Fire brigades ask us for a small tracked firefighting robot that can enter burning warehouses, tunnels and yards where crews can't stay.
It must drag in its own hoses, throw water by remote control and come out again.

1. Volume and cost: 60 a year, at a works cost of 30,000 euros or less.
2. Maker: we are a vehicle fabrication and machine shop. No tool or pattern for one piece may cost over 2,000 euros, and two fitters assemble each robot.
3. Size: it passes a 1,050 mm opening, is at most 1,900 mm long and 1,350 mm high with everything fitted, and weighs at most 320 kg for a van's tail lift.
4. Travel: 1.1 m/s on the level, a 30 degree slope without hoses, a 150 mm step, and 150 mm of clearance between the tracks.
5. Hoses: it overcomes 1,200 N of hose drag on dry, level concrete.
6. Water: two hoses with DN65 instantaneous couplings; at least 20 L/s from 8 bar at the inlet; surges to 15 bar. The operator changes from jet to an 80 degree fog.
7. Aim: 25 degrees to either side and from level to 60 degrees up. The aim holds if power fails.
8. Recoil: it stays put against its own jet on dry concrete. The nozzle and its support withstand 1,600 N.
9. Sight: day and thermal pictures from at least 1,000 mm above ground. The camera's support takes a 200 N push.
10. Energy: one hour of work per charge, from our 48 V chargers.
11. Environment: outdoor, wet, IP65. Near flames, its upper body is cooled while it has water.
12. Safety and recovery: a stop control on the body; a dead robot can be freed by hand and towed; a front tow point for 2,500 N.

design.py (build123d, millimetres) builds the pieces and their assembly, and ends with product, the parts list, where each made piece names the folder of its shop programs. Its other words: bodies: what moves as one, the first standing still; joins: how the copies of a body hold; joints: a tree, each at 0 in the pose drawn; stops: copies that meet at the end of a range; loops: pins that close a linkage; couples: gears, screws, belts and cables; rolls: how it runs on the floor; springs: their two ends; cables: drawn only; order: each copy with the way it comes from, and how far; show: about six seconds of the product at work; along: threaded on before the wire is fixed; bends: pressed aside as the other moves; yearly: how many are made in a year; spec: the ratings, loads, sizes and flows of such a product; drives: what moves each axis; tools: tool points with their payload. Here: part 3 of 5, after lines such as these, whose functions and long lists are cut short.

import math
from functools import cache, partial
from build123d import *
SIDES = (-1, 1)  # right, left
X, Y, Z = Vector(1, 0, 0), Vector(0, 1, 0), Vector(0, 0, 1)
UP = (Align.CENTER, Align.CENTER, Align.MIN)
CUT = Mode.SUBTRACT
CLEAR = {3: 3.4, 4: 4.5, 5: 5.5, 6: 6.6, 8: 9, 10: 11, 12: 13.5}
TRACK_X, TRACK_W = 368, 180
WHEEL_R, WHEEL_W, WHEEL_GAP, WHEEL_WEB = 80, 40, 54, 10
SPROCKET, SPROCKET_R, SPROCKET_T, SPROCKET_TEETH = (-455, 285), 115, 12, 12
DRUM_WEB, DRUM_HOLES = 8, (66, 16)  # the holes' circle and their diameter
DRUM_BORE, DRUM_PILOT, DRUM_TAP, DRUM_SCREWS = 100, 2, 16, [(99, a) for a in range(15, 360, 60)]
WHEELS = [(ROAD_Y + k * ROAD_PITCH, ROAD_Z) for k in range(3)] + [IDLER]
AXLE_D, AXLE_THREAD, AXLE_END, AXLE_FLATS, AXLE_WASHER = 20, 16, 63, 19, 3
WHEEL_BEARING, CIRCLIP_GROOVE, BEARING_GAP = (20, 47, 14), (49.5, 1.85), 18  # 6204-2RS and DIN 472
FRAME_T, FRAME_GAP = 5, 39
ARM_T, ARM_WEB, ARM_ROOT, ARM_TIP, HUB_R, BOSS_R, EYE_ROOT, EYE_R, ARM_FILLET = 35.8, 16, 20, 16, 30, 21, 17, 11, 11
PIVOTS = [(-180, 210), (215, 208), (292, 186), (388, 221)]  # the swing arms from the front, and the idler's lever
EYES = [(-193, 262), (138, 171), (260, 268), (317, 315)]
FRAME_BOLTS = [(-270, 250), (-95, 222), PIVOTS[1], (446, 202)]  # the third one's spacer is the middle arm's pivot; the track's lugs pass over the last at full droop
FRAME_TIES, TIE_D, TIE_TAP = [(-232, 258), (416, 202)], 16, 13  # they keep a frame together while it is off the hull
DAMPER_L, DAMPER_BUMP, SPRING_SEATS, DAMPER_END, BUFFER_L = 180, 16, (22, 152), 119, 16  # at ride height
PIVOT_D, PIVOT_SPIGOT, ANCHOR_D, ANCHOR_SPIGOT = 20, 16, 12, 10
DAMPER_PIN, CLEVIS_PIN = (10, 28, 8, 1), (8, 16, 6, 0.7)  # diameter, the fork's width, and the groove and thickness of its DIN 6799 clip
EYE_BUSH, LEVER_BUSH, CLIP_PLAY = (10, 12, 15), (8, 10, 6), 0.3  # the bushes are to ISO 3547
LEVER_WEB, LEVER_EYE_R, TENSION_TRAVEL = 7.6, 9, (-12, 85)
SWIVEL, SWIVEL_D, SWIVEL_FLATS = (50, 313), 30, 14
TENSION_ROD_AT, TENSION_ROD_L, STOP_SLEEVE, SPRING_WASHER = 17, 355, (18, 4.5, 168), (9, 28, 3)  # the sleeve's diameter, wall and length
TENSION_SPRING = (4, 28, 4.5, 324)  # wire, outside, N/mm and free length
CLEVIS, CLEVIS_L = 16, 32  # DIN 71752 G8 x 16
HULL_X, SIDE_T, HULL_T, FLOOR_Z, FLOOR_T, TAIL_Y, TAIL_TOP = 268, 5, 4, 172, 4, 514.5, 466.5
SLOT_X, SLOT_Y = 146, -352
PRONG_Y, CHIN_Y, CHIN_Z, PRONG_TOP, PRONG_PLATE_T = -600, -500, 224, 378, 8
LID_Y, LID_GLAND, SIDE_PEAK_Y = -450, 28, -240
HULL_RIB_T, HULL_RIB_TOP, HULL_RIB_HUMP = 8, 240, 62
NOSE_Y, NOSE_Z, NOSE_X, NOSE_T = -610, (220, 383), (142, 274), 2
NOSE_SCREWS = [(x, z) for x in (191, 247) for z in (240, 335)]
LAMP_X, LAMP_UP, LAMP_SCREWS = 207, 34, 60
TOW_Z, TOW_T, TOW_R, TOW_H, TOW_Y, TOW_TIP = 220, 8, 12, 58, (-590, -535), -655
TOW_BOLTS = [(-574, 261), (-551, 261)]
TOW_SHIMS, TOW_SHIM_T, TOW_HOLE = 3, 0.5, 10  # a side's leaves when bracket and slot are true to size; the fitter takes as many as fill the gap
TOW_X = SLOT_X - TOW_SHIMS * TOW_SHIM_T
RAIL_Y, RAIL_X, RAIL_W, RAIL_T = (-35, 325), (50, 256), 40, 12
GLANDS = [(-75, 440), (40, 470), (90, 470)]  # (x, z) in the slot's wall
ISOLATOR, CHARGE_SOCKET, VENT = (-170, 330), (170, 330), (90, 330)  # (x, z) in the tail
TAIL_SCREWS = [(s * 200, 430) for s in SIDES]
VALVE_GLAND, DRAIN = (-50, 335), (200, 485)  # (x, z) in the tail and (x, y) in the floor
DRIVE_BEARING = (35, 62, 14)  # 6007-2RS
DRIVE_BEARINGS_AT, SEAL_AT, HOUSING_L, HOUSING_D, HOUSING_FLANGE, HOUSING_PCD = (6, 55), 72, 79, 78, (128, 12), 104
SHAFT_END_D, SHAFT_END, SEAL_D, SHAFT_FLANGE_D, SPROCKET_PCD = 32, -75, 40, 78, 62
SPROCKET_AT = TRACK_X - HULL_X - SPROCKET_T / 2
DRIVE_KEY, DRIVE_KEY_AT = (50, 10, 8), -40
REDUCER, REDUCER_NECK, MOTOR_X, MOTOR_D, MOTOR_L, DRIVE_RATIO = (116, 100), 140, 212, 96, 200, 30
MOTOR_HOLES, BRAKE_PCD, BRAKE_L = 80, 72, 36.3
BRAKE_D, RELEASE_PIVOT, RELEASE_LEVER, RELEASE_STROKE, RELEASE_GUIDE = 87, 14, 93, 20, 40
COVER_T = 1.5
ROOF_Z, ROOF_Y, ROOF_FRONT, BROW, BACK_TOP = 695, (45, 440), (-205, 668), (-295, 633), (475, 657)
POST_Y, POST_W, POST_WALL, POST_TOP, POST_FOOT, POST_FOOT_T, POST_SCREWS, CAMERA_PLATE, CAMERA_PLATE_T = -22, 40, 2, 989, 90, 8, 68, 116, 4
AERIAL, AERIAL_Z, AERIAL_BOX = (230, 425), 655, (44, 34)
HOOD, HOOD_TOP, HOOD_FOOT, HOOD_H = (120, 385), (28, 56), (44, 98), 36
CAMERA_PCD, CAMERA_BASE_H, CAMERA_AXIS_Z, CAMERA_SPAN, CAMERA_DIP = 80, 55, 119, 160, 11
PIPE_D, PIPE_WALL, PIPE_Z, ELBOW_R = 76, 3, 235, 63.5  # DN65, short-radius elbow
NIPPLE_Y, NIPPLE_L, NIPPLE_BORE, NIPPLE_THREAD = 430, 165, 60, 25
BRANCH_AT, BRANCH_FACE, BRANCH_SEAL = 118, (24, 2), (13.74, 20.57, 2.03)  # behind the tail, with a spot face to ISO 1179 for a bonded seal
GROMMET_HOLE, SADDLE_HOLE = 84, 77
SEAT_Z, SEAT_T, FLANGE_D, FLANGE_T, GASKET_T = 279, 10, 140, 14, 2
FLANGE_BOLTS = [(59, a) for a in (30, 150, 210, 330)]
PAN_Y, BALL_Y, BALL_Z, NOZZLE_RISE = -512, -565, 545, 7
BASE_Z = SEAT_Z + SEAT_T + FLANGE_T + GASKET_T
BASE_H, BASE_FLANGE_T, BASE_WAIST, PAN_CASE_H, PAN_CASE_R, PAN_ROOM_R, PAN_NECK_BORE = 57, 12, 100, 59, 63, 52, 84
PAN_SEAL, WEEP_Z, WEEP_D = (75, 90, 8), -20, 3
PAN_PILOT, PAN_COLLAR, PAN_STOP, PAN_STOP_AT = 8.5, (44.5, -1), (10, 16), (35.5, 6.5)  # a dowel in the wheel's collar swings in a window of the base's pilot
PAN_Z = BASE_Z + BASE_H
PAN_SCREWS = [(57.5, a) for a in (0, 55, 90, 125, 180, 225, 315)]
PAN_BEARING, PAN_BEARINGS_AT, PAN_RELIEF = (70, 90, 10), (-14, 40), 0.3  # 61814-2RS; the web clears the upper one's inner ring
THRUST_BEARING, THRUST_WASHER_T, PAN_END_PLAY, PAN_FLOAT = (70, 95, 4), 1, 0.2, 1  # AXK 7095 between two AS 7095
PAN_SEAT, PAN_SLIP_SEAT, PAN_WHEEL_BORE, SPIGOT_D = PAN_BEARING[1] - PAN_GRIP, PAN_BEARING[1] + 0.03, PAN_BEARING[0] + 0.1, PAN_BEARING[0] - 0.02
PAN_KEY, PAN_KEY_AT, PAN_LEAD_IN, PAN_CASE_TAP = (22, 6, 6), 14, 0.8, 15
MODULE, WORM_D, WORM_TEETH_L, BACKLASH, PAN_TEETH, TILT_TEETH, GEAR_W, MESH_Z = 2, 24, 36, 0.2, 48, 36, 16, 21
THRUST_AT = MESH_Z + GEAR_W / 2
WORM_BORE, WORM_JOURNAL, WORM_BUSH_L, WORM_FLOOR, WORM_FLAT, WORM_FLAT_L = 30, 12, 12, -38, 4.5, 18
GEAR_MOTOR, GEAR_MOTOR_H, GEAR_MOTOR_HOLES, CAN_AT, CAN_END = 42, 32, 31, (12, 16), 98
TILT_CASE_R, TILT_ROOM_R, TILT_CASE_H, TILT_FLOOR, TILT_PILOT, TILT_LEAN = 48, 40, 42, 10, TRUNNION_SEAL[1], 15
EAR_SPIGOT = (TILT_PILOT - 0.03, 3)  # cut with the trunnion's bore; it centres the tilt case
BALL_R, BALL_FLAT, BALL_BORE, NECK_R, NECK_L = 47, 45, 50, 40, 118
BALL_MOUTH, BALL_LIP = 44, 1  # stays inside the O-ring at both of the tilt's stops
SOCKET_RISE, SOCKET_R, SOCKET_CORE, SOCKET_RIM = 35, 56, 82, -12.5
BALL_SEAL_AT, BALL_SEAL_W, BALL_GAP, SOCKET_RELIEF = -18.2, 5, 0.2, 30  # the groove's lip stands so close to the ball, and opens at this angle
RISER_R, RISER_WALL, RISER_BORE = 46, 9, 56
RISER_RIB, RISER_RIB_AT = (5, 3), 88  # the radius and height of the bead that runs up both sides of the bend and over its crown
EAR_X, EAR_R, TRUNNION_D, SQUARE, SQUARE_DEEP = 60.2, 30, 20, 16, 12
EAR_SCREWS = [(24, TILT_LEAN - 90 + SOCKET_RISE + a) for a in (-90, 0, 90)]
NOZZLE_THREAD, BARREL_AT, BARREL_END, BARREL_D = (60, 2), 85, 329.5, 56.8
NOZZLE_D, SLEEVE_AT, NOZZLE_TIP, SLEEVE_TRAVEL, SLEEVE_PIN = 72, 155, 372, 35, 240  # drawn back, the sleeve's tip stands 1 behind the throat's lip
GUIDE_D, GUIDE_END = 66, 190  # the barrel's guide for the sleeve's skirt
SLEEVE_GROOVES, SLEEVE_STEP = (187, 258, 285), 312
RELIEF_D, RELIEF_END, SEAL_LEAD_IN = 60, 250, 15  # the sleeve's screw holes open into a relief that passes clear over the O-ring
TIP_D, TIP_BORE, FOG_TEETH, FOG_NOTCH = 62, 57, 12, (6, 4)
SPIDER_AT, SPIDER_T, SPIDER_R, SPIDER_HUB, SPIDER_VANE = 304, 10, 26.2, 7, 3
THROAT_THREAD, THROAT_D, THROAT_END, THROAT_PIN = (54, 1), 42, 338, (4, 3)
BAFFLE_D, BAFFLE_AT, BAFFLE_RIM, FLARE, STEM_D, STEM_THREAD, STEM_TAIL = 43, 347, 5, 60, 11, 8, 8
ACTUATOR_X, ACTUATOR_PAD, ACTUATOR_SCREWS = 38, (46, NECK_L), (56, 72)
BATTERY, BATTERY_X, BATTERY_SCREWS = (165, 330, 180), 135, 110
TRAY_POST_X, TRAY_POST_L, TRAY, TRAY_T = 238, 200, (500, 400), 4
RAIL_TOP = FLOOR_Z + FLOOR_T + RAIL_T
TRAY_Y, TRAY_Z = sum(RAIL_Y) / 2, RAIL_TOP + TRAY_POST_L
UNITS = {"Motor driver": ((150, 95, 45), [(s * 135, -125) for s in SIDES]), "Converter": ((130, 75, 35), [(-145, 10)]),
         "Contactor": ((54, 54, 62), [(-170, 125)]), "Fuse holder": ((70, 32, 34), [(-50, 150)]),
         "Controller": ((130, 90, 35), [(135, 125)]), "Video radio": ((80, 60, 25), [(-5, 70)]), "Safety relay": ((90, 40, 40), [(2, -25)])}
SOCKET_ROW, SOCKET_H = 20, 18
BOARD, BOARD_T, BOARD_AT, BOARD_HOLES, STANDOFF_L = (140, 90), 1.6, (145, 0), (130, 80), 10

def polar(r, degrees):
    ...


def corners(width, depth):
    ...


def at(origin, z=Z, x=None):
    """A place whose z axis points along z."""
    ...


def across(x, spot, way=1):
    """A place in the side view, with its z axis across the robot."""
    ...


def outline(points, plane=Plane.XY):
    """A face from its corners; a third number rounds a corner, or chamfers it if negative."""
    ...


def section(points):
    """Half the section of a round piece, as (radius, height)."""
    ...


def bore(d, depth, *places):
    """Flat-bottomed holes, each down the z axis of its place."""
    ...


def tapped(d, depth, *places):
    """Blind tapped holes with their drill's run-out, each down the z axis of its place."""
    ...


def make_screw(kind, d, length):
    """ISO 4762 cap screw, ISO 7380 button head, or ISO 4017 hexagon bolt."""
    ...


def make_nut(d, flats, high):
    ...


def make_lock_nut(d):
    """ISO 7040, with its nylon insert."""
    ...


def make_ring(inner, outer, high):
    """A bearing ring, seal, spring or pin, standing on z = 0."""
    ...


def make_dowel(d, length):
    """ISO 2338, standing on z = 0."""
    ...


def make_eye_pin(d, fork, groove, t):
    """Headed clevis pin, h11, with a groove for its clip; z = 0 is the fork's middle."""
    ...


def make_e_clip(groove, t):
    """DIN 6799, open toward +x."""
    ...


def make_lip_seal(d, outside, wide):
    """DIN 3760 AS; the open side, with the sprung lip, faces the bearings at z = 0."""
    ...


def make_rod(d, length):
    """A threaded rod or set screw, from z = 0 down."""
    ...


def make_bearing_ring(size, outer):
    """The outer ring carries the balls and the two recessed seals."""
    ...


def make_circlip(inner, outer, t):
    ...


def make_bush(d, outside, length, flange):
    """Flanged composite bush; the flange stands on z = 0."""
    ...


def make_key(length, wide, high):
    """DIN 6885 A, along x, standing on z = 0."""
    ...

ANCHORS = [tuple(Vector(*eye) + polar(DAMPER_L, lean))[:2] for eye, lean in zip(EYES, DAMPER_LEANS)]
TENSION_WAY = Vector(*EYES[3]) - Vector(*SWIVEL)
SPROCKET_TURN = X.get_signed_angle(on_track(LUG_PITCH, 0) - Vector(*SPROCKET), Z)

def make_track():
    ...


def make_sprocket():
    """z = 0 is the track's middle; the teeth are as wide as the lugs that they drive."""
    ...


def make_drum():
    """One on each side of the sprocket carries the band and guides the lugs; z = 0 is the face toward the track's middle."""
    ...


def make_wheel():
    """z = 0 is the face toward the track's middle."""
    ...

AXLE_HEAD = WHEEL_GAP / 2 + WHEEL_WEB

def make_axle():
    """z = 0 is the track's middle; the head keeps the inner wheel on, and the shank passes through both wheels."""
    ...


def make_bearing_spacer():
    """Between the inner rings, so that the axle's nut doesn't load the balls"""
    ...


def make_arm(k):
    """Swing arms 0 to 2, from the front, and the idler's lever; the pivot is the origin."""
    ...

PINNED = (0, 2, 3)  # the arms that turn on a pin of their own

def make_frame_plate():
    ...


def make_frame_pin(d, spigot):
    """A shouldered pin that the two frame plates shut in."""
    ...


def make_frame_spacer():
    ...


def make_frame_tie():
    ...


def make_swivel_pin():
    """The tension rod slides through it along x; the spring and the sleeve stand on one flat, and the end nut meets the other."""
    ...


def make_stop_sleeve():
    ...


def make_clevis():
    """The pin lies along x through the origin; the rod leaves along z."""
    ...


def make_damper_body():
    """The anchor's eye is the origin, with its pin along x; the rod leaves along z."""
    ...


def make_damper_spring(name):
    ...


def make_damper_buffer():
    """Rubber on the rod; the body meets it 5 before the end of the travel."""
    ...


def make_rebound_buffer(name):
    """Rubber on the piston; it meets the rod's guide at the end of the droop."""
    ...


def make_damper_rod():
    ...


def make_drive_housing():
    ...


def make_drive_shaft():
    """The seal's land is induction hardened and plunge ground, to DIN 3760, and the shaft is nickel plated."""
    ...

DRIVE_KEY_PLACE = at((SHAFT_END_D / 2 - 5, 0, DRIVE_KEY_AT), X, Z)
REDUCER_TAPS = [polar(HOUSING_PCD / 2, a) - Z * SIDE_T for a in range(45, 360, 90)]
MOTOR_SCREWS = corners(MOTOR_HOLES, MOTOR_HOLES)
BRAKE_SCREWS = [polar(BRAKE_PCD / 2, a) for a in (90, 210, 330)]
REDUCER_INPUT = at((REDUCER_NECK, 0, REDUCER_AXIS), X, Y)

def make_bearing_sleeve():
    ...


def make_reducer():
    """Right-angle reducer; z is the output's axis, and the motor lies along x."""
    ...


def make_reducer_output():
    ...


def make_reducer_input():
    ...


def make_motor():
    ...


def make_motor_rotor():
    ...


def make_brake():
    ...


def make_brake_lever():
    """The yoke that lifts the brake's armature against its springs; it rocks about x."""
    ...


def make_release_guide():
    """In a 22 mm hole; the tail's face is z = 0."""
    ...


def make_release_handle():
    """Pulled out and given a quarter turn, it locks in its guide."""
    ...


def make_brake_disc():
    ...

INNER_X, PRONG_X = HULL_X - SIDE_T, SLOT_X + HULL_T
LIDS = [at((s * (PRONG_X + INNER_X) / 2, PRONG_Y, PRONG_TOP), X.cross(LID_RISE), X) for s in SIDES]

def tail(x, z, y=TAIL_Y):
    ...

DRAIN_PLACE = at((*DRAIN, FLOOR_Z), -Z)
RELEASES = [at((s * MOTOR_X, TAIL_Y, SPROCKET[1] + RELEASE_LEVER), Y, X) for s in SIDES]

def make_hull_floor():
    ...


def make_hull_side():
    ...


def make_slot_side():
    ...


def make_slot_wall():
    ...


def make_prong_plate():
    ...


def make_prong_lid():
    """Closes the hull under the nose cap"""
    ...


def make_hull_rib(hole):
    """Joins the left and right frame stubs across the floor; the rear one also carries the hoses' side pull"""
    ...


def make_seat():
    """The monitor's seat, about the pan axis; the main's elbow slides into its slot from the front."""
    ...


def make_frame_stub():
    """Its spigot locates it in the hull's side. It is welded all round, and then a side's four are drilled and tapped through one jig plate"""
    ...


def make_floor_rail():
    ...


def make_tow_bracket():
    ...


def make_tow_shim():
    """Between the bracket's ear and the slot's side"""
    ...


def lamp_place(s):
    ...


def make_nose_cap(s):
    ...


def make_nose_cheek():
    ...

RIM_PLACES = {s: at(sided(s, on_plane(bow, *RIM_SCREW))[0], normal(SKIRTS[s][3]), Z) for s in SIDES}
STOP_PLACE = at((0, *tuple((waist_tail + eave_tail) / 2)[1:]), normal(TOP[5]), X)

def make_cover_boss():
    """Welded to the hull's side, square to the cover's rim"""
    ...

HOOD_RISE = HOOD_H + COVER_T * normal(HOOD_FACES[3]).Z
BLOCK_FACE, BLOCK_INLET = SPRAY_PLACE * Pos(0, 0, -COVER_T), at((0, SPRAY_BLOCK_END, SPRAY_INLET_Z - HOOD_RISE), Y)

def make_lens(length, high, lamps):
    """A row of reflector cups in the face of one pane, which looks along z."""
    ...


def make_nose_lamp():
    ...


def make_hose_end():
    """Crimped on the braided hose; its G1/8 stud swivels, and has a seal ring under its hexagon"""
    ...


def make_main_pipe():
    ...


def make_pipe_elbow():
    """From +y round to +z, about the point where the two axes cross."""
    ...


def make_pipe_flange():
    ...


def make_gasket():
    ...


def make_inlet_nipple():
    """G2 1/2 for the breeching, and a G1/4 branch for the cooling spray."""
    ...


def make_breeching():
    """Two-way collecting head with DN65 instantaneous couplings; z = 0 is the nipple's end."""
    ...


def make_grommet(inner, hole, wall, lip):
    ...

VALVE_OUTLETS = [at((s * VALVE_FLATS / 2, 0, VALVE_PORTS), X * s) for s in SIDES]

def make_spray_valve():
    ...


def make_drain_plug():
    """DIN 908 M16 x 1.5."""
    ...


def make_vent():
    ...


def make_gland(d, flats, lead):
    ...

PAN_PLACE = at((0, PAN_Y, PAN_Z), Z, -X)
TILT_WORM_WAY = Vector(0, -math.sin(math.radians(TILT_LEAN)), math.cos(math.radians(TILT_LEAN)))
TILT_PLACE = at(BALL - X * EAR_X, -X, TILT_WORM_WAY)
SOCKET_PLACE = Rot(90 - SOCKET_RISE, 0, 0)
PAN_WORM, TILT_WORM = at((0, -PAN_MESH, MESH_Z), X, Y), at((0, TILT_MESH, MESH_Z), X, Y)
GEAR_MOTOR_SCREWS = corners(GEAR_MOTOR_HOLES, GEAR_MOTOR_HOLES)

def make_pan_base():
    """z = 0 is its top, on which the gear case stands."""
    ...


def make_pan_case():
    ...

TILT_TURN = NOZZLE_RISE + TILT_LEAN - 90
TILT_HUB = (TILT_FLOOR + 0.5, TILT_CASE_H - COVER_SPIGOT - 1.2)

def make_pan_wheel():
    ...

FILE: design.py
def make_gear_motor():
    """Right-angle gear motor with a hollow output; the motor lies along x."""
    half = GEAR_MOTOR / 2
    with BuildPart() as motor:
        extrude(outline([(-half, -half, 3), (half, -half, 3), (half, 31, 3), (-half, 31, 10)]), GEAR_MOTOR_H)
        with Locations(at((0, *CAN_AT), X)):
            add(Solid.revolve(section([(0, half - 1), (14, half - 1), (14, half + 1), (half, half + 1), (half, CAN_END - 11), (18, CAN_END - 10), (18, CAN_END, 3), (0, CAN_END)]), 360, Axis.Z))
        bore(20.1, 26, at((0, 0, 0), -Z))
        bore(CLEAR[4], GEAR_MOTOR_H, *[(*p, GEAR_MOTOR_H) for p in GEAR_MOTOR_SCREWS])
        with Locations((0, 0, 22)):
            Cylinder(12, 4, align=UP, mode=CUT)
    return motor.part


def make_gear_motor_output():
    with BuildPart() as output:
        revolve(section([(0, 22), (WORM_JOURNAL / 2, 22), (WORM_JOURNAL / 2, 3), (10, 3), (10, 22.1), (11.9, 22.1), (11.9, 25.9), (0, 25.9)]), Axis.Z)
        with Locations((WORM_FLAT + 1.02, 0, 3)):
            Box(2, 9, 19, align=UP)
    return output.part


RISER_PLACE = Pos(0, PAN_Y - BALL_Y, PAN_Z - BALL_Z)
RISER_TOP = BALL_Z - PAN_Z - (PAN_Y - BALL_Y) * math.tan(math.radians(SOCKET_RISE))
SPIGOT_END, SPIGOT_SEAL = 4 - BASE_H, -38
PAN_KEY_PLACE = at((PAN_BEARING[0] / 2 - 3.5, 0, PAN_KEY_AT), X, Z)
EAR_PLACE = at((-EAR_X, 0, 0), -X, TILT_WORM_WAY)


def riser_rib():
    r, high = RISER_RIB
    reach = RISER_R + high - r
    with BuildPart() as rib:
        with BuildSketch(Plane.XY.offset(RISER_TOP)):
            with Locations((reach, 0)):
                Circle(r)
        revolve(axis=Axis((0, 0, RISER_TOP), -Y), revolution_arc=180)
        with Locations(*[(s * reach, 0, RISER_RIB_AT) for s in SIDES]):
            Cylinder(r, RISER_TOP - RISER_RIB_AT, align=UP)
            Sphere(r)
    return rib.part


def riser_bodies(stock=0):
    """The outside of the rotating bend: its upright neck, its socket, its two ears and its rib."""
    r, top = (PAN_BEARING[0] if stock else SPIGOT_D) / 2 + stock, PAN_BEARINGS_AT[1] + PAN_BEARING[2]
    collar = PAN_SEAL[0] / 2 + stock
    steps = [(r, SPIGOT_END - stock), (r, top - 2 * stock), (collar, top - stock / 2), (collar, PAN_CASE_H + 4 + 2 * stock)] if stock else [(r, SPIGOT_END, -1.5), (r, top), (collar, top, -0.8), (collar, PAN_CASE_H + 4)]
    neck = section([(0, SPIGOT_END - 2 * stock), *steps, (RISER_R, PAN_CASE_H + 20, 20), (RISER_R, RISER_TOP + RISER_R, RISER_R - 0.5), (0, RISER_TOP + RISER_R)])
    socket = section([(0, -66), (43, -66), (SOCKET_R, -36, 15), (SOCKET_R, SOCKET_RIM - 1.5, 2), (BALL_R + 0.5, SOCKET_RIM), (0, SOCKET_RIM + 6)])
    face, pilot, tip = EAR_X + stock, EAR_SPIGOT[0] / 2 + stock, -EAR_X - EAR_SPIGOT[1] - stock
    ears = section([(0, tip), (pilot, tip, -0.5), (pilot + 0.2 * stock, -face), (EAR_R - 0.035 * stock, -face), (EAR_R + 2.1, 0), (EAR_R - 0.035 * stock, face), (0, face)])
    return [place * Solid.revolve(face, 360, Axis.Z) for place, face in ((RISER_PLACE, neck), (SOCKET_PLACE, socket), (Rot(0, 90, 0), ears))] + [RISER_PLACE * riser_rib()]


def riser_waterway():
    r, wide = RISER_BORE / 2, RISER_R - RISER_WALL
    neck = section([(0, SPIGOT_END), (r, SPIGOT_END), (r, PAN_CASE_H + 6, 20), (wide, PAN_CASE_H + 26, 20), (wide, RISER_TOP + wide, wide - 0.5), (0, RISER_TOP + wide)])
    socket = section([(0, -66), (33, -66), (SOCKET_CORE / 2, -42, 10), (SOCKET_CORE / 2, EAR_R + 5), (0, EAR_R + 5)])
    return [place * Solid.revolve(face, 360, Axis.Z) for place, face in ((RISER_PLACE, neck), (SOCKET_PLACE, socket))]


SOCKET_GROOVE = (46.9, BALL_SEAL_AT - BALL_SEAL_W / 2, BALL_SEAL_AT + BALL_SEAL_W / 2)
SOCKET_LIP = round(math.sqrt((BALL_R + BALL_GAP) ** 2 - SOCKET_GROOVE[2] ** 2), 2)
SOCKET_STEPS = [(BALL_R + 0.5, SOCKET_RIM), (SOCKET_LIP, SOCKET_GROOVE[1]), (43.2, -27)]  # radius and floor
SPIGOT_GROOVES = [(33.5, PAN_BEARINGS_AT[0] - 2.65, PAN_BEARINGS_AT[0]), (32.6, SPIGOT_SEAL - 2, SPIGOT_SEAL + 2)]  # circlip, O-ring


def make_riser():
    """The rotating bend, about the ball's centre."""
    with BuildPart() as riser:
        for body in riser_bodies():
            add(body)
        for room in riser_waterway():
            add(room, mode=CUT)
        for r, floor in SOCKET_STEPS:
            bore(2 * r, EAR_R + 5 - floor, SOCKET_PLACE * Pos(0, 0, EAR_R + 5))
        bore(2 * SOCKET_GROOVE[0], SOCKET_GROOVE[2] - SOCKET_GROOVE[1], SOCKET_PLACE * Pos(0, 0, SOCKET_GROOVE[2]))
        with Locations(SOCKET_PLACE * Pos(0, 0, SOCKET_GROOVE[2])):
            high = SOCKET_RIM - SOCKET_GROOVE[2]
            Cone(SOCKET_LIP, SOCKET_LIP + high * math.tan(math.radians(SOCKET_RELIEF)), high, align=UP, mode=CUT)
        for r, low, high in SPIGOT_GROOVES:
            with Locations(RISER_PLACE * Pos(0, 0, low)):
                add(make_ring(2 * r, 80, high - low), mode=CUT)
        with Locations(RISER_PLACE * Rot(0, 0, 180) * PAN_KEY_PLACE):
            add(make_key(*PAN_KEY), mode=CUT)
        bore(TRUNNION_D + 3, 2 * EAR_X + EAR_SPIGOT[1], EAR_PLACE * Pos(0, 0, EAR_SPIGOT[1]))
        bore(6, 23, *[EAR_PLACE * Pos(polar(*p)) for p in EAR_SCREWS])
    return riser.part


BALL_END = -math.sqrt(BALL_R ** 2 - (BALL_MOUTH / 2 + BALL_LIP + 0.3) ** 2)


def outlet_section(ball=BALL_R):
    r, thread, mouth = BALL_BORE / 2, NOZZLE_THREAD[0] / 2, BALL_MOUTH / 2
    end, neck = (math.sqrt(ball ** 2 - BALL_END ** 2), BALL_END), (NECK_R, math.sqrt(ball ** 2 - NECK_R ** 2))
    with BuildSketch(Plane.XZ) as half:
        with BuildLine():
            ThreePointArc(end, (ball, 0), neck)
            Polyline(neck, (NECK_R, NECK_L - 12), (37, NECK_L), (32.3, NECK_L), (31.5, NECK_L - 2), (31.5, NECK_L - 12), (thread, NECK_L - 13.5), (thread, BARREL_AT + 4), (thread + 0.3, BARREL_AT + 4),
                     (thread + 0.3, BARREL_AT), (r, BARREL_AT), (r, -5), (mouth, -35), (mouth, BALL_END + BALL_LIP))
            RadiusArc((mouth, BALL_END + BALL_LIP), (mouth + BALL_LIP, BALL_END), -BALL_LIP)
            Line((mouth + BALL_LIP, BALL_END), end)
        make_face()
    return half.sketch.face()


def make_outlet():
    """The tilting ball and its neck; z is the jet, x the tilt axis."""
    half = outlet_section()
    with BuildPart() as outlet:
        revolve(half, Axis.Z)
        with Locations(*[(s * (BALL_FLAT + 5), 0, 0) for s in SIDES]):
            Box(10, 40, 40, mode=CUT)
        with Locations((ACTUATOR_X + 5, 0, ACTUATOR_PAD[0])):
            Box(10, 40, ACTUATOR_PAD[1] - ACTUATOR_PAD[0], align=UP, mode=CUT)
        with BuildSketch(Plane.YZ.offset(-BALL_FLAT)):
            RectangleRounded(SQUARE + 0.05, SQUARE + 0.05, 2.5)
        extrude(amount=SQUARE_DEEP, mode=CUT)
        bore(TRUNNION_D, 3, at((BALL_FLAT, 0, 0), X))
        tapped(8, 11, at((BALL_FLAT - 3, 0, 0), X))
        tapped(5, 7, *[at((ACTUATOR_X, 0, z), X) for z in ACTUATOR_SCREWS])
    return outlet.part


TRUNNION_END = BALL_FLAT - EAR_X - SQUARE_DEEP + 0.2


def make_drive_trunnion():
    """Square at both ends: one in the ball, one in the worm wheel. z = 0 is the ear's face."""
    r, journal = TRUNNION_D / 2 - 0.02, WORM_JOURNAL / 2 - 0.02
    with BuildPart() as trunnion:
        revolve(section([(0, TRUNNION_END), (r, TRUNNION_END, -0.8), (r, TILT_HUB[1], -0.8), (journal, TILT_HUB[1]), (journal, TILT_CASE_H, -1), (0, TILT_CASE_H)]), Axis.Z)
        for low, high in ((TRUNNION_END, BALL_FLAT - EAR_X + 0.2), (TILT_HUB[0], TILT_HUB[1])):
            with BuildSketch(Plane.XY.offset(low)):
                Circle(TRUNNION_D)
                Rectangle(SQUARE, SQUARE, mode=CUT)
            extrude(amount=high - low, mode=CUT)
    return trunnion.part


IDLE_L, IDLE_HEAD = EAR_X + 1.7 - BALL_FLAT + 3, 6


def make_idle_trunnion():
    r = TRUNNION_D / 2 - 0.02
    with BuildPart() as trunnion:
        revolve(section([(4.25, 0), (r, 0, -0.5), (r, IDLE_L), (15, IDLE_L), (15, IDLE_L + IDLE_HEAD, -1), (4.25, IDLE_L + IDLE_HEAD)]), Axis.Z)
    return trunnion.part


def make_spider():
    """Three vanes that carry the baffle and straighten the jet."""
    with BuildPart() as spider:
        with BuildSketch():
            with PolarLocations(SPIDER_R / 2, 3, 90):
                Rectangle(SPIDER_R, SPIDER_VANE)
            Circle(SPIDER_HUB)
            Circle(STEM_THREAD / 2 + 0.1, mode=CUT)
        extrude(amount=SPIDER_T)
    return spider.part


BARREL_SEALS = (NECK_L - 6, SPIDER_AT - 6)
THROAT_AT, FLARE_SLOPE = SPIDER_AT + SPIDER_T, 1 / math.tan(math.radians(FLARE))
SPIDER_SEAT = round(THROAT_THREAD[0] / 2 - 0.54 * THROAT_THREAD[1], 2)  # the thread's core runs on as the spider's seat


def make_barrel():
    start, thread, r, guide, inside = BARREL_AT, NOZZLE_THREAD[0] / 2, BARREL_D / 2, GUIDE_D / 2 - 0.1, THROAT_THREAD[0] / 2
    (a, b), seat = BARREL_SEALS, SPIDER_SEAT
    with BuildPart() as barrel:
        revolve(section([(BALL_BORE / 2, start), (28.3, start), (28.3, start + 4), (thread, start + 5.7), (thread, start + 15), (28.5, start + 15), (28.5, start + 22),
                         (31.45, start + 22, -0.8), (31.45, a - 1.7), (29.5, a - 1.7), (29.5, a + 1.7), (31.45, a + 1.7), (31.45, NECK_L + 0.5), (guide, NECK_L + 0.5, -0.5),
                         (guide, GUIDE_END, -1), (r, GUIDE_END), (r, b - 1.7), (r - 1.9, b - 1.7), (r - 1.9, b + 1.7), (r, b + 1.7), (r, BARREL_END, -0.4), (inside, BARREL_END),
                         (inside, THROAT_AT + 2), (inside + 0.1, THROAT_AT + 2), (inside + 0.1, THROAT_AT - 0.5), (seat, THROAT_AT - 0.5), (seat, SPIDER_AT), (BALL_BORE / 2, SPIDER_AT)]), Axis.Z)
    return barrel.part


THROAT_PINS = [at((s * BARREL_D / 2, 0, BARREL_END + 3.5), X * s) for s in SIDES]


def make_throat():
    """Screws into the barrel, clamps the spider, and narrows the water onto the baffle."""
    r, thread, head = BARREL_D / 2 - 0.05, THROAT_THREAD[0] / 2, BARREL_END + 0.5
    with BuildPart() as throat:
        revolve(section([(BALL_BORE / 2, THROAT_AT), (thread - 0.8, THROAT_AT), (thread - 0.8, THROAT_AT + 2), (thread, THROAT_AT + 2.8), (thread, head - 3), (thread - 0.8, head - 3), (thread - 0.8, head),
                         (r, head), (r, THROAT_END), (r - 0.5, THROAT_END), (THROAT_D / 2, THROAT_END - (r - 0.5 - THROAT_D / 2) * FLARE_SLOPE, 3), (THROAT_D / 2, head - 1)]), Axis.Z)
        bore(*THROAT_PIN, *THROAT_PINS)  # for a pin spanner
    return throat.part


def make_sleeve():
    """Forward, it gathers the water into a jet; on the way back its teeth break the baffle's cone into fog, and at the end it frees the whole cone."""
    big, r, tip = NOZZLE_D / 2, TIP_BORE / 2, TIP_D / 2
    relief, step = RELIEF_D / 2, GUIDE_END + SLEEVE_TRAVEL + 0.5
    grips = [p for z in SLEEVE_GROOVES for p in ((big, z), (big - 1, z), (big - 1, z + 3), (big, z + 3))]
    with BuildPart() as sleeve:
        revolve(section([(GUIDE_D / 2, SLEEVE_AT, -0.5), (big, SLEEVE_AT, -1), *grips, (big, SLEEVE_STEP, -2), (32.5, SLEEVE_STEP), (tip + 0.5, 329), (tip - 1, 329), (tip - 1, NOZZLE_TIP - 26), (tip, NOZZLE_TIP - 26), (tip, NOZZLE_TIP, -1),
                         (r, NOZZLE_TIP), (r, RELIEF_END + (relief - r) / math.tan(math.radians(SEAL_LEAD_IN))), (relief, RELIEF_END), (relief, step, -1), (GUIDE_D / 2, step)]), Axis.Z)
        with Locations((0, 0, NOZZLE_TIP)), PolarLocations(tip, FOG_TEETH):
            Box(12, FOG_NOTCH[0], 2 * FOG_NOTCH[1], mode=CUT)
        bore(5, NOZZLE_D, at((big, 0, SLEEVE_PIN), X))  # the actuator fits either side; a screw shuts the other hole
    return sleeve.part


def make_baffle():
    """One piece with its stem."""
    r, stem, thread, end = BAFFLE_D / 2, STEM_D / 2, STEM_THREAD / 2, SPIDER_AT - STEM_TAIL
    with BuildPart() as baffle:
        revolve(section([(0, end), (thread, end, -0.8), (thread, THROAT_AT), (stem, THROAT_AT), (stem, BAFFLE_AT - (r - stem) * FLARE_SLOPE, 8), (r, BAFFLE_AT), (r, BAFFLE_AT + BAFFLE_RIM, -0.3), (0, BAFFLE_AT + BAFFLE_RIM)]), Axis.Z)
    return baffle.part


def make_actuator():
    """Linear actuator beside the neck, with its motor hanging down."""
    x, z = ACTUATOR_X + 15, ACTUATOR_SCREWS[0]
    with BuildPart() as case:
        extrude(outline([(-16, z - 9, 4), (16, z - 9, 4), (16, z + 49, 4), (-16, z + 49, 4)], Plane.YZ.offset(ACTUATOR_X)), 30)
        with Locations((x, 0, z + 49)):
            Cylinder(10, 85, align=UP)
        with Locations(at((x + 6, -14, z + 8), -Y)):
            add(Solid.revolve(section([(0, 0), (14, 0), (14, 28), (17, 30), (17, 104, 8), (0, 104)]), 360, Axis.Z))
        bore(10.1, 52 + SLEEVE_TRAVEL, (x, 0, z + 134))
        bore(CLEAR[5], 30, *[at((ACTUATOR_X + 30, 0, p), X) for p in ACTUATOR_SCREWS])
    return case.part


def make_actuator_rod():
    x = ACTUATOR_X + 15
    with BuildPart() as rod:
        with Locations((x, 0, 140)):
            Cylinder(5, SLEEVE_PIN - 140, align=UP)
        with Locations((NOZZLE_D / 2, 0, SLEEVE_PIN)):
            Box(25, 12, 16, align=(Align.MIN, Align.CENTER, Align.CENTER))
        bore(CLEAR[5], 25, at((NOZZLE_D / 2 + 25, 0, SLEEVE_PIN), X))
    return rod.part


# ======== Electrics
BATTERY_FEET = corners(BATTERY_SCREWS, RAIL_Y[1] - RAIL_Y[0])
TRAY_POSTS = corners(2 * TRAY_POST_X, RAIL_Y[1] - RAIL_Y[0])
STANDOFFS = [(BOARD_AT[0] + x, BOARD_AT[1] + y) for x, y in corners(*BOARD_HOLES)]


def unit_feet(name):
    return [(s * (UNITS[name][0][0] / 2 + 7), 0) for s in SIDES]


UNIT_SCREWS = [(x + dx, y) for name, (_, spots) in UNITS.items() for x, y in spots for dx, _ in unit_feet(name)]


def make_battery():
    with BuildPart() as battery:
        with BuildSketch():
            RectangleRounded(*BATTERY[:2], 6)
        extrude(amount=BATTERY[2])
        Box(BATTERY_SCREWS + 30, BATTERY[1] + 56, 3, align=UP)
        with Locations((0, BATTERY[1] / 2 + 8, BATTERY[2] - 35)):
            Box(40, 16, 18)  # keyed power socket
        bore(CLEAR[6], 3, *[(*p, 3) for p in BATTERY_FEET])
    return battery.part


def make_tray_post():
    with BuildPart() as post:
        revolve(section([(0, -9), (3, -9, -0.6), (3, -2), (2.2, -2), (2.2, 0), (8, 0), (8, TRAY_POST_L, -0.5), (0, TRAY_POST_L)]), Axis.Z)
        tapped(6, 12, (0, 0, TRAY_POST_L))
    return post.part


def make_tray():
    with BuildPart() as tray:
        with BuildSketch():
            RectangleRounded(*TRAY, 10)
            for spots, d in ((TRAY_POSTS, CLEAR[6]), (UNIT_SCREWS, 4), (STANDOFFS, 3)):
                with Locations(*spots):
                    Circle(d / 2, mode=CUT)
        extrude(amount=TRAY_T)
    return tray.part


def make_unit(name):
    """A sealed box on two feet, with a row of keyed sockets along its front."""
    length, wide, high = UNITS[name][0]
    with BuildPart() as unit:
        Box(length, wide, high, align=UP)
        chamfer(unit.edges().group_by(Axis.Z)[-1], 2)
        Box(length + 28, wide - 10, 3, align=UP)
        with Locations((0, -wide / 2 - SOCKET_ROW / 2)):
            Box(length, SOCKET_ROW, SOCKET_H, align=UP)
        if name in ("Motor driver", "Converter"):
            with Locations((0, 0, high)), GridLocations(10, 1, int(length / 10) - 2, 1):
                Box(5, wide + 2, 12, mode=CUT)  # cooling fins
        bore(CLEAR[4], 3, *[(*p, 3) for p in unit_feet(name)])
    return unit.part


def make_standoff():
    with BuildPart() as standoff:
        with BuildSketch():
            RegularPolygon(2.75, 6, major_radius=False)
        extrude(amount=STANDOFF_L)
        Cylinder(1.5, 12)
        bore(3, 7, (0, 0, STANDOFF_L))
    return standoff.part


def make_board():
    with BuildPart() as board:
        with BuildSketch():
            Rectangle(*BOARD)
            with Locations(*corners(*BOARD_HOLES)):
                Circle(1.6, mode=CUT)
        extrude(amount=BOARD_T)
    return board.part


# ======== Places; the right side comes first
STATIONS = [(s, s * TRACK_X, k) for s in SIDES for k in range(4)]
DAMPERS = {(s, k): at((s * TRACK_X, *ANCHORS[k]), Vector(0, *EYES[k]) - Vector(0, *ANCHORS[k]), X) for s in SIDES for k in range(3)}
FRONT_DAMPERS, MIDDLE_DAMPERS, REAR_DAMPERS = ([DAMPERS[s, k] for s in SIDES] for k in range(3))
SWIVELS = [across(s * TRACK_X, SWIVEL) * Rot(0, 0, X.get_signed_angle(TENSION_WAY, Z)) for s in SIDES]
TENSIONERS = [at((s * TRACK_X, *SWIVEL), Vector(0, *EYES[3]) - Vector(0, *SWIVEL), X) for s in SIDES]
DAMPER_EYES = [damper * at((0, 0, DAMPER_L), X, -Z) for damper in DAMPERS.values()]
CLEVIS_EYES = [place * at((0, 0, TENSION_WAY.length), X, -Z) for place in TENSIONERS]
TENSION_SEATS = (SWIVEL_FLATS / 2, SWIVEL_FLATS / 2 + STOP_SLEEVE[2] - TENSION_TRAVEL[0])
TENSION_NUTS = (TENSION_SEATS[1] + SPRING_WASHER[2], TENSION_SEATS[1] + SPRING_WASHER[2] + 6.8, TENSION_WAY.length - CLEVIS_L - 6.8)  # adjusting nut, its lock nut, and the clevis's
TIE_ENDS = [across(s * (TRACK_X + e * (FRAME_GAP / 2 + FRAME_T)), p, s * e) for s in SIDES for e in SIDES for p in FRAME_TIES]
DRIVES = [across(s * HULL_X, SPROCKET, s) for s in SIDES]
SHAFTS = [drive * Rot(0, 0, s * SPROCKET_TURN) for s, drive in zip(SIDES, DRIVES)]
SPROCKETS = [shaft * Pos(0, 0, TRACK_X - HULL_X) for shaft in SHAFTS]
DRUMS = [sprocket * Rot(90 - 90 * e, 0, 0) * Rot(0, 0, 15 - 15 * e) * Pos(0, 0, WHEEL_GAP / 2) for sprocket in SPROCKETS for e in SIDES]
MOTORS = [drive * REDUCER_INPUT for drive in DRIVES]
BRAKE_LEVERS = [Pos((motor * Pos(0, 0, MOTOR_L + RELEASE_PIVOT)).position) for motor in MOTORS]
WORM_AXES = [(PAN_PLACE * PAN_WORM, PAN_CASE_R), (TILT_PLACE * TILT_WORM, TILT_CASE_R)]
WORMS = [(axis * Rot(0, 0, spin), face) for (axis, face), spin in zip(WORM_AXES, (0, 180 + TILT_TURN * TILT_TEETH))]
GEAR_MOTORS = [axis * Pos(0, 0, face) * Rot(0, 0, spin) for (axis, face), spin in zip(WORM_AXES, (180, -90))]
CAMERA = Pos(0, POST_Y, POST_TOP + CAMERA_PLATE_T)
CAMERA_LOOK = CAMERA * Pos(0, 0, CAMERA_AXIS_Z) * Rot(90 + CAMERA_DIP, 0, 0)
HOODS = [Pos(s * HOOD[0], HOOD[1], ROOF_Z + HOOD_RISE) for s in SIDES]

BRANCH = Pos(0, NIPPLE_Y + BRANCH_AT, PIPE_Z + PIPE_D / 2 - BRANCH_FACE[1])
VALVE = BRANCH * Pos(0, 0, BRANCH_SEAL[2])
HOSE_ENDS = [VALVE * outlet for outlet in VALVE_OUTLETS] + [hood * BLOCK_INLET for hood in HOODS]
AERIALS = [Pos(s * AERIAL[0], AERIAL[1], AERIAL_Z) * Rot(0, 0, 90 - 90 * s) for s in SIDES]
PANEL_UNITS = [(STOP_PLACE, COVER_T), (tail(*ISOLATOR), FLOOR_T), (tail(*CHARGE_SOCKET), FLOOR_T), *[(place, FLOOR_T) for place in RELEASES]]
BATTERIES = [Pos(s * BATTERY_X, TRAY_Y, RAIL_TOP) for s in SIDES]
DECK_TOP = Pos(0, TRAY_Y, TRAY_Z + TRAY_T)


def behind(place, depth):
    """The back of a wall of that depth, looking inward."""
    return place * Pos(0, 0, -depth) * Rot(180, 0, 0)


LID_GLANDS = [behind(lid * Pos(0, LID_GLAND), HULL_T) for lid in LIDS]

if __name__ == "__main__":
    cap, button, bolt = (lambda d, length, kind=kind: make_screw(kind, d, length) for kind in ("ISO4762", "ISO7380", "ISO4017"))
    track, sprocket, wheel, axle, frame_plate = make_track(), make_sprocket(), make_wheel(), make_axle(), make_frame_plate()

    def copies(piece, places):
        return [place * piece for place in places]

    assembly = Compound(children=[
        Location() * make_hull_floor(),  # Hull floor-1
        *copies(make_hull_side(), [across(x, (0, 0)) for x in (-HULL_X, INNER_X)]),  # Hull side
        *copies(make_slot_side(), [across(x, (0, 0)) for x in (-PRONG_X, SLOT_X)]),  # Slot side
        at((0, SLOT_Y + HULL_T, 0), -Y, X) * make_slot_wall(),  # Slot wall-1
        *copies(make_prong_plate(), [at((0, PRONG_Y - PRONG_PLATE_T, 0), Y, -X), at((0, PRONG_Y, 0), -Y, X)]),  # Prong plate
        *copies(make_prong_lid(), [lid * Pos(0, 0, -HULL_T) for lid in LIDS]),  # Prong lid
        at((0, FRAME_BOLTS[1][0] + HULL_RIB_T / 2, 0), -Y, X) * make_hull_rib(GROMMET_HOLE),  # Front rib-1
        at((0, FRAME_BOLTS[3][0] + HULL_RIB_T / 2, 0), -Y, X) * make_hull_rib(SADDLE_HOLE),  # Rear rib-1
        Pos(0, PAN_Y, SEAT_Z) * make_seat(),  # Monitor seat-1
        *copies(make_frame_stub(), [across(s * HULL_X, p, s) for s in SIDES for p in FRAME_BOLTS]),  # Frame stub
        *copies(make_floor_rail(), [Pos(0, y, FLOOR_Z + FLOOR_T) * Rot(0, 0, 90 - 90 * s) for s in SIDES for y in RAIL_Y]),  # Floor rail
        *copies(make_cover_boss(), [RIM_PLACES[s] * Pos(0, 0, -COVER_T) * Rot(0, 0, 90 - 90 * s) for s in SIDES]),  # Cover boss
        Location() * make_tow_bracket(),  # Tow bracket-1
        *copies(make_tow_shim(), [across(s * (TOW_X + (k + 0.5) * TOW_SHIM_T) - TOW_SHIM_T / 2, (0, 0)) for s in SIDES for k in range(TOW_SHIMS)]),  # Tow shim
        *copies(make_ring(8.4, 16, 1.6), [across(s * (TOW_X - TOW_T), p, -s) for s in SIDES for p in TOW_BOLTS]),  # Tow washer
        *copies(bolt(8, 25), [across(s * (TOW_X - TOW_T - 1.6), p, -s) for s in SIDES for p in TOW_BOLTS]),  # Tow bolt
        *copies(make_nut(8, 14, 6.5), [across(s * PRONG_X, p, s) for s in SIDES for p in TOW_BOLTS]),  # Tow nut
        *copies(make_nut(6, 11, 5), [behind(tail(*p), FLOOR_T) for p in TAIL_SCREWS]),  # Tail nut
        tail(*VENT) * make_vent(),  # Vent-1
        DRAIN_PLACE * make_ring(16.7, 24, 1.5),  # Drain seal-1
        DRAIN_PLACE * Pos(0, 0, 1.5) * make_drain_plug(),  # Drain plug-1
        Location() * make_nose_cap(-1),  # Right nose cap-1
        Location() * make_nose_cap(1),  # Left nose cap-1
        *copies(make_nose_cheek(), [across(x, (0, 0)) for x in (-NOSE_X[0] - NOSE_T, NOSE_X[0])]),  # Nose cheek
        *copies(button(8, 10), [at((s * x, NOSE_Y, z), -Y) for s in SIDES for x, z in NOSE_SCREWS]),  # Nose screw
        *copies(make_nose_lamp(), [lamp_place(s) for s in SIDES]),  # Nose lamp
        *copies(make_lens(83.6, 21.6, 6), [lamp_place(s) * Pos(0, 0, 11) for s in SIDES]),  # Nose lamp lens
        *copies(button(4, 8), [behind(lamp_place(s) * Pos(e * LAMP_SCREWS / 2, 0), NOSE_T) for s in SIDES for e in SIDES]),  # Lamp screw

        *copies(track, [across(s * TRACK_X, (0, 0)) for s in SIDES]),  # Track
        *copies(frame_plate, [across(s * (TRACK_X + e * (FRAME_GAP + FRAME_T) / 2) - FRAME_T / 2, (0, 0)) for s in SIDES for e in SIDES]),  # Frame plate
        *copies(make_frame_spacer(), [across(s * TRACK_X - FRAME_GAP / 2, p) for s in SIDES for p in FRAME_BOLTS]),  # Frame spacer
        *copies(bolt(12, 70), [across(s * (TRACK_X + FRAME_GAP / 2 + FRAME_T), p, s) for s in SIDES for p in FRAME_BOLTS]),  # Frame bolt
        *copies(make_frame_tie(), [across(s * TRACK_X - FRAME_GAP / 2, p) for s in SIDES for p in FRAME_TIES]),  # Frame tie
        *copies(button(8, 16), TIE_ENDS),  # Tie screw
        *copies(make_frame_pin(PIVOT_D, PIVOT_SPIGOT), [across(s * TRACK_X, PIVOTS[k]) for s in SIDES for k in PINNED]),  # Pivot pin
        *copies(make_frame_pin(ANCHOR_D, ANCHOR_SPIGOT), [across(s * TRACK_X, p) for s in SIDES for p in ANCHORS]),  # Anchor pin
        *copies(make_arm(0), [across(s * TRACK_X, PIVOTS[0]) for s in SIDES]),  # Front swing arm
        *copies(make_arm(1), [across(s * TRACK_X, PIVOTS[1]) for s in SIDES]),  # Middle swing arm
        *copies(make_arm(2), [across(s * TRACK_X, PIVOTS[2]) for s in SIDES]),  # Rear swing arm
        *copies(make_arm(3), [across(s * TRACK_X, PIVOTS[3]) for s in SIDES]),  # Idler lever
        *copies(make_bush(PIVOT_D, PIVOT_D + 3, 16.5, 30), [across(x + e * ARM_T / 2, PIVOTS[k], e) for _, x, k in STATIONS for e in SIDES]),  # Arm bush
        *copies(make_ring(*EYE_BUSH), [eye * Pos(0, 0, -EYE_BUSH[2] / 2) for eye in DAMPER_EYES]),  # Eye bush
        *copies(make_eye_pin(*DAMPER_PIN), DAMPER_EYES),  # Damper pin
        *copies(make_e_clip(*DAMPER_PIN[2:]), [eye * Pos(0, 0, DAMPER_PIN[1] / 2 + CLIP_PLAY) for eye in DAMPER_EYES]),  # Damper pin clip
        *copies(make_ring(*LEVER_BUSH), [eye * Pos(0, 0, -LEVER_BUSH[2] / 2) for eye in CLEVIS_EYES]),  # Lever bush
        *copies(make_eye_pin(*CLEVIS_PIN), CLEVIS_EYES),  # Clevis pin
        *copies(make_e_clip(*CLEVIS_PIN[2:]), [eye * Pos(0, 0, CLEVIS_PIN[1] / 2 + CLIP_PLAY) for eye in CLEVIS_EYES]),  # Clevis pin clip
        *copies(make_damper_body(), FRONT_DAMPERS),  # Damper body
        *copies(make_damper_rod(), FRONT_DAMPERS),  # Damper rod
        *copies(make_damper_buffer(), FRONT_DAMPERS),  # Damper buffer
        *copies(make_rebound_buffer("Damper"), FRONT_DAMPERS),  # Damper rebound buffer
        *copies(make_damper_spring("Damper"), [damper * Pos(0, 0, SPRING_SEATS[0]) for damper in FRONT_DAMPERS]),  # Damper spring
        *copies(make_damper_body(), MIDDLE_DAMPERS),  # Middle damper body
        *copies(make_damper_rod(), MIDDLE_DAMPERS),  # Middle damper rod
        *copies(make_damper_buffer(), MIDDLE_DAMPERS),  # Middle damper buffer
        *copies(make_rebound_buffer("Middle damper"), MIDDLE_DAMPERS),  # Middle damper rebound buffer
        *copies(make_damper_spring("Middle damper"), [damper * Pos(0, 0, SPRING_SEATS[0]) for damper in MIDDLE_DAMPERS]),  # Middle damper spring
        *copies(make_damper_body(), REAR_DAMPERS),  # Rear damper body
        *copies(make_damper_rod(), REAR_DAMPERS),  # Rear damper rod
        *copies(make_damper_buffer(), REAR_DAMPERS),  # Rear damper buffer
        *copies(make_rebound_buffer("Rear damper"), REAR_DAMPERS),  # Rear damper rebound buffer
        *copies(make_damper_spring("Rear damper"), [damper * Pos(0, 0, SPRING_SEATS[0]) for damper in REAR_DAMPERS]),  # Rear damper spring
        *copies(make_swivel_pin(), SWIVELS),  # Swivel pin
        *copies(make_clevis(), [behind(place, -TENSION_WAY.length) for place in TENSIONERS]),  # Clevis
        *copies(make_rod(8, TENSION_ROD_L), [place * Pos(0, 0, TENSION_WAY.length - TENSION_ROD_AT) for place in TENSIONERS]),  # Tension rod
        *copies(make_nut(8, 13, 6.8), [place * Pos(0, 0, z) for place in TENSIONERS for z in TENSION_NUTS]),  # Tension nut
        *copies(make_ring(*SPRING_WASHER), [place * Pos(0, 0, TENSION_SEATS[1]) for place in TENSIONERS]),  # Spring washer
        *copies(make_stop_sleeve(), [place * Pos(0, 0, TENSION_SEATS[1] - STOP_SLEEVE[2]) for place in TENSIONERS]),  # Stop sleeve
        *copies(make_ring(TENSION_SPRING[1] - 2 * TENSION_SPRING[0], TENSION_SPRING[1], TENSION_SEATS[1] - TENSION_SEATS[0]), [place * Pos(0, 0, TENSION_SEATS[0]) for place in TENSIONERS]),  # Tension spring
        *copies(make_lock_nut(8), [behind(place, TENSION_SEATS[0] + TENSION_TRAVEL[1]) for place in TENSIONERS]),  # Tension lock nut
        *copies(make_bearing_ring(WHEEL_BEARING, True), [across(x + e * BEARING_GAP / 2, WHEELS[k], e) for _, x, k in STATIONS for e in SIDES]),  # Wheel bearing outer
        *copies(make_bearing_ring(WHEEL_BEARING, False), [across(x + e * BEARING_GAP / 2, WHEELS[k], e) for _, x, k in STATIONS for e in SIDES]),  # Wheel bearing inner
        *copies(make_circlip(42, 49.4, 1.75), [across(x + e * (BEARING_GAP / 2 - 1.8), WHEELS[k], e) for _, x, k in STATIONS for e in SIDES]),  # Wheel circlip
        *copies(make_bearing_spacer(), [across(x - BEARING_GAP / 2, WHEELS[k]) for _, x, k in STATIONS]),  # Bearing spacer
        *copies(wheel, [across(x + s * e * WHEEL_GAP / 2, WHEELS[k], s * e) for s, x, k in STATIONS for e in SIDES]),  # Wheel
        *copies(axle, [across(x, WHEELS[k], -s) for s, x, k in STATIONS]),  # Axle
        *copies(make_ring(17, 30, AXLE_WASHER), [across(x + s * AXLE_HEAD, WHEELS[k], s) for s, x, k in STATIONS]),  # Axle washer
        *copies(make_lock_nut(AXLE_THREAD), [across(x + s * (AXLE_HEAD + AXLE_WASHER), WHEELS[k], s) for s, x, k in STATIONS]),  # Axle nut

        *copies(make_drive_housing(), DRIVES),  # Drive housing
        *copies(cap(10, 30), [drive * Pos(p.X, p.Y, HOUSING_FLANGE[1]) for drive in DRIVES for p in REDUCER_TAPS]),  # Housing screw
        *copies(make_lip_seal(SEAL_D, DRIVE_BEARING[1], HOUSING_L - SEAL_AT), [drive * Pos(0, 0, SEAL_AT) for drive in DRIVES]),  # Shaft seal
        *copies(make_bearing_ring(DRIVE_BEARING, True), [drive * Pos(0, 0, z) for drive in DRIVES for z in DRIVE_BEARINGS_AT]),  # Drive bearing outer
        *copies(make_bearing_ring(DRIVE_BEARING, False), [drive * Pos(0, 0, z) for drive in DRIVES for z in DRIVE_BEARINGS_AT]),  # Drive bearing inner
        *copies(make_bearing_sleeve(), [drive * Pos(0, 0, DRIVE_BEARINGS_AT[0] + DRIVE_BEARING[2]) for drive in DRIVES]),  # Bearing sleeve
        *copies(make_drive_shaft(), SHAFTS),  # Drive shaft
        *copies(make_circlip(33, 41, 1.5), [shaft * Pos(0, 0, DRIVE_BEARINGS_AT[0] - 1.55) for shaft in SHAFTS]),  # Shaft circlip
        *copies(make_key(*DRIVE_KEY), [shaft * DRIVE_KEY_PLACE for shaft in SHAFTS]),  # Drive key
        *copies(sprocket, SPROCKETS),  # Sprocket
        *copies(cap(8, 25), [shaft * Pos(polar(SPROCKET_PCD / 2, a) + Z * (SPROCKET_AT + SPROCKET_T)) for shaft in SHAFTS for a in range(0, 360, 60)]),  # Sprocket screw
        *copies(make_drum(), DRUMS),  # Sprocket drum
        *copies(cap(8, 20), [drum * Pos(polar(*p) + Z * DRUM_WEB) for drum in DRUMS for p in DRUM_SCREWS]),  # Drum screw
        *copies(make_reducer(), DRIVES),  # Reducer case
        *copies(make_reducer_output(), SHAFTS),  # Reducer output
        *copies(make_reducer_input(), MOTORS),  # Reducer input
        *copies(make_motor(), MOTORS),  # Drive motor stator
        *copies(make_motor_rotor(), MOTORS),  # Drive motor rotor
        *copies(cap(6, 20), [motor * Pos(*p, 10) for motor in MOTORS for p in MOTOR_SCREWS]),  # Motor screw
        *copies(make_brake(), [motor * Pos(0, 0, MOTOR_L) for motor in MOTORS]),  # Brake body
        *copies(make_brake_disc(), [motor * Pos(0, 0, MOTOR_L) for motor in MOTORS]),  # Brake disc
        *copies(cap(4, 45), [motor * Pos(p + Z * (MOTOR_L + BRAKE_L)) for motor in MOTORS for p in BRAKE_SCREWS]),  # Brake screw
        *copies(make_brake_lever(), BRAKE_LEVERS),  # Brake release lever
        *copies(make_release_guide(), RELEASES),  # Release guide
        *copies(make_release_handle(), RELEASES),  # Release handle

        at((0, PAN_Y + ELBOW_R, PIPE_Z), Y) * make_main_pipe(),  # Main pipe-1
        Pos(0, PAN_Y, PIPE_Z) * make_pipe_elbow(),  # Pipe elbow-1
        Pos(0, PAN_Y, SEAT_Z + SEAT_T) * make_pipe_flange(),  # Pipe flange-1
        at((0, NIPPLE_Y, PIPE_Z), Y, Z) * make_inlet_nipple(),  # Inlet nipple-1
        at((0, NIPPLE_Y + NIPPLE_L, PIPE_Z), Y, X) * make_breeching(),  # Breeching-1
        *copies(make_grommet(PIPE_D - 1.5, GROMMET_HOLE, HULL_T, 3), [tail(0, PIPE_Z, y) for y in (SLOT_Y, TAIL_Y - FLOOR_T)]),  # Pipe grommet
        BRANCH * make_ring(*BRANCH_SEAL),  # Branch seal-1
        VALVE * make_spray_valve(),  # Spray valve-1
        *copies(make_hose_end(), HOSE_ENDS),  # Hose end
        *copies(make_gland(16, 20, 8), [at((x, SLOT_Y, z), -Y) for x, z in GLANDS] + LID_GLANDS + [tail(*VALVE_GLAND)]),  # Cable gland
        Pos(0, PAN_Y, BASE_Z - GASKET_T) * make_gasket(),  # Flange gasket-1
        *copies(bolt(8, 50), [at(polar(*p) + Vector(0, PAN_Y, SEAT_Z), -Z) for p in FLANGE_BOLTS]),  # Flange bolt
        *copies(make_lock_nut(8), [Pos(polar(*p) + Vector(0, PAN_Y, BASE_Z + BASE_FLANGE_T)) * Rot(0, 0, p[1] + 30) for p in FLANGE_BOLTS]),  # Flange nut

        PAN_PLACE * make_pan_base(),  # Pan base-1
        PAN_PLACE * make_pan_case(),  # Pan gear case-1
        *copies(cap(6, 25), [behind(PAN_PLACE * Pos(polar(*p)), BASE_FLANGE_T) for p in PAN_SCREWS]),  # Pan case screw
        *copies(make_bearing_ring(PAN_BEARING, True), [PAN_PLACE * Pos(0, 0, z) for z in PAN_BEARINGS_AT]),  # Pan bearing outer
        *copies(make_bearing_ring(PAN_BEARING, False), [PAN_PLACE * Pos(0, 0, z) for z in PAN_BEARINGS_AT]),  # Pan bearing inner
        *copies(make_ring(*THRUST_BEARING[:2], THRUST_WASHER_T), [PAN_PLACE * Pos(0, 0, THRUST_AT + z) for z in (0, THRUST_WASHER_T + THRUST_BEARING[2])]),  # Thrust washer
        PAN_PLACE * Pos(0, 0, THRUST_AT + THRUST_WASHER_T) * make_ring(*THRUST_BEARING),  # Pan thrust bearing-1
        PAN_PLACE * make_pan_wheel(),  # Pan worm wheel-1
        PAN_PLACE * at((0, *PAN_STOP_AT), Y) * make_dowel(*PAN_STOP),  # Pan stop pin-1
        PAN_PLACE * Pos(0, 0, PAN_CASE_H - PAN_SEAL[2]) * make_lip_seal(*PAN_SEAL),  # Pan seal-1
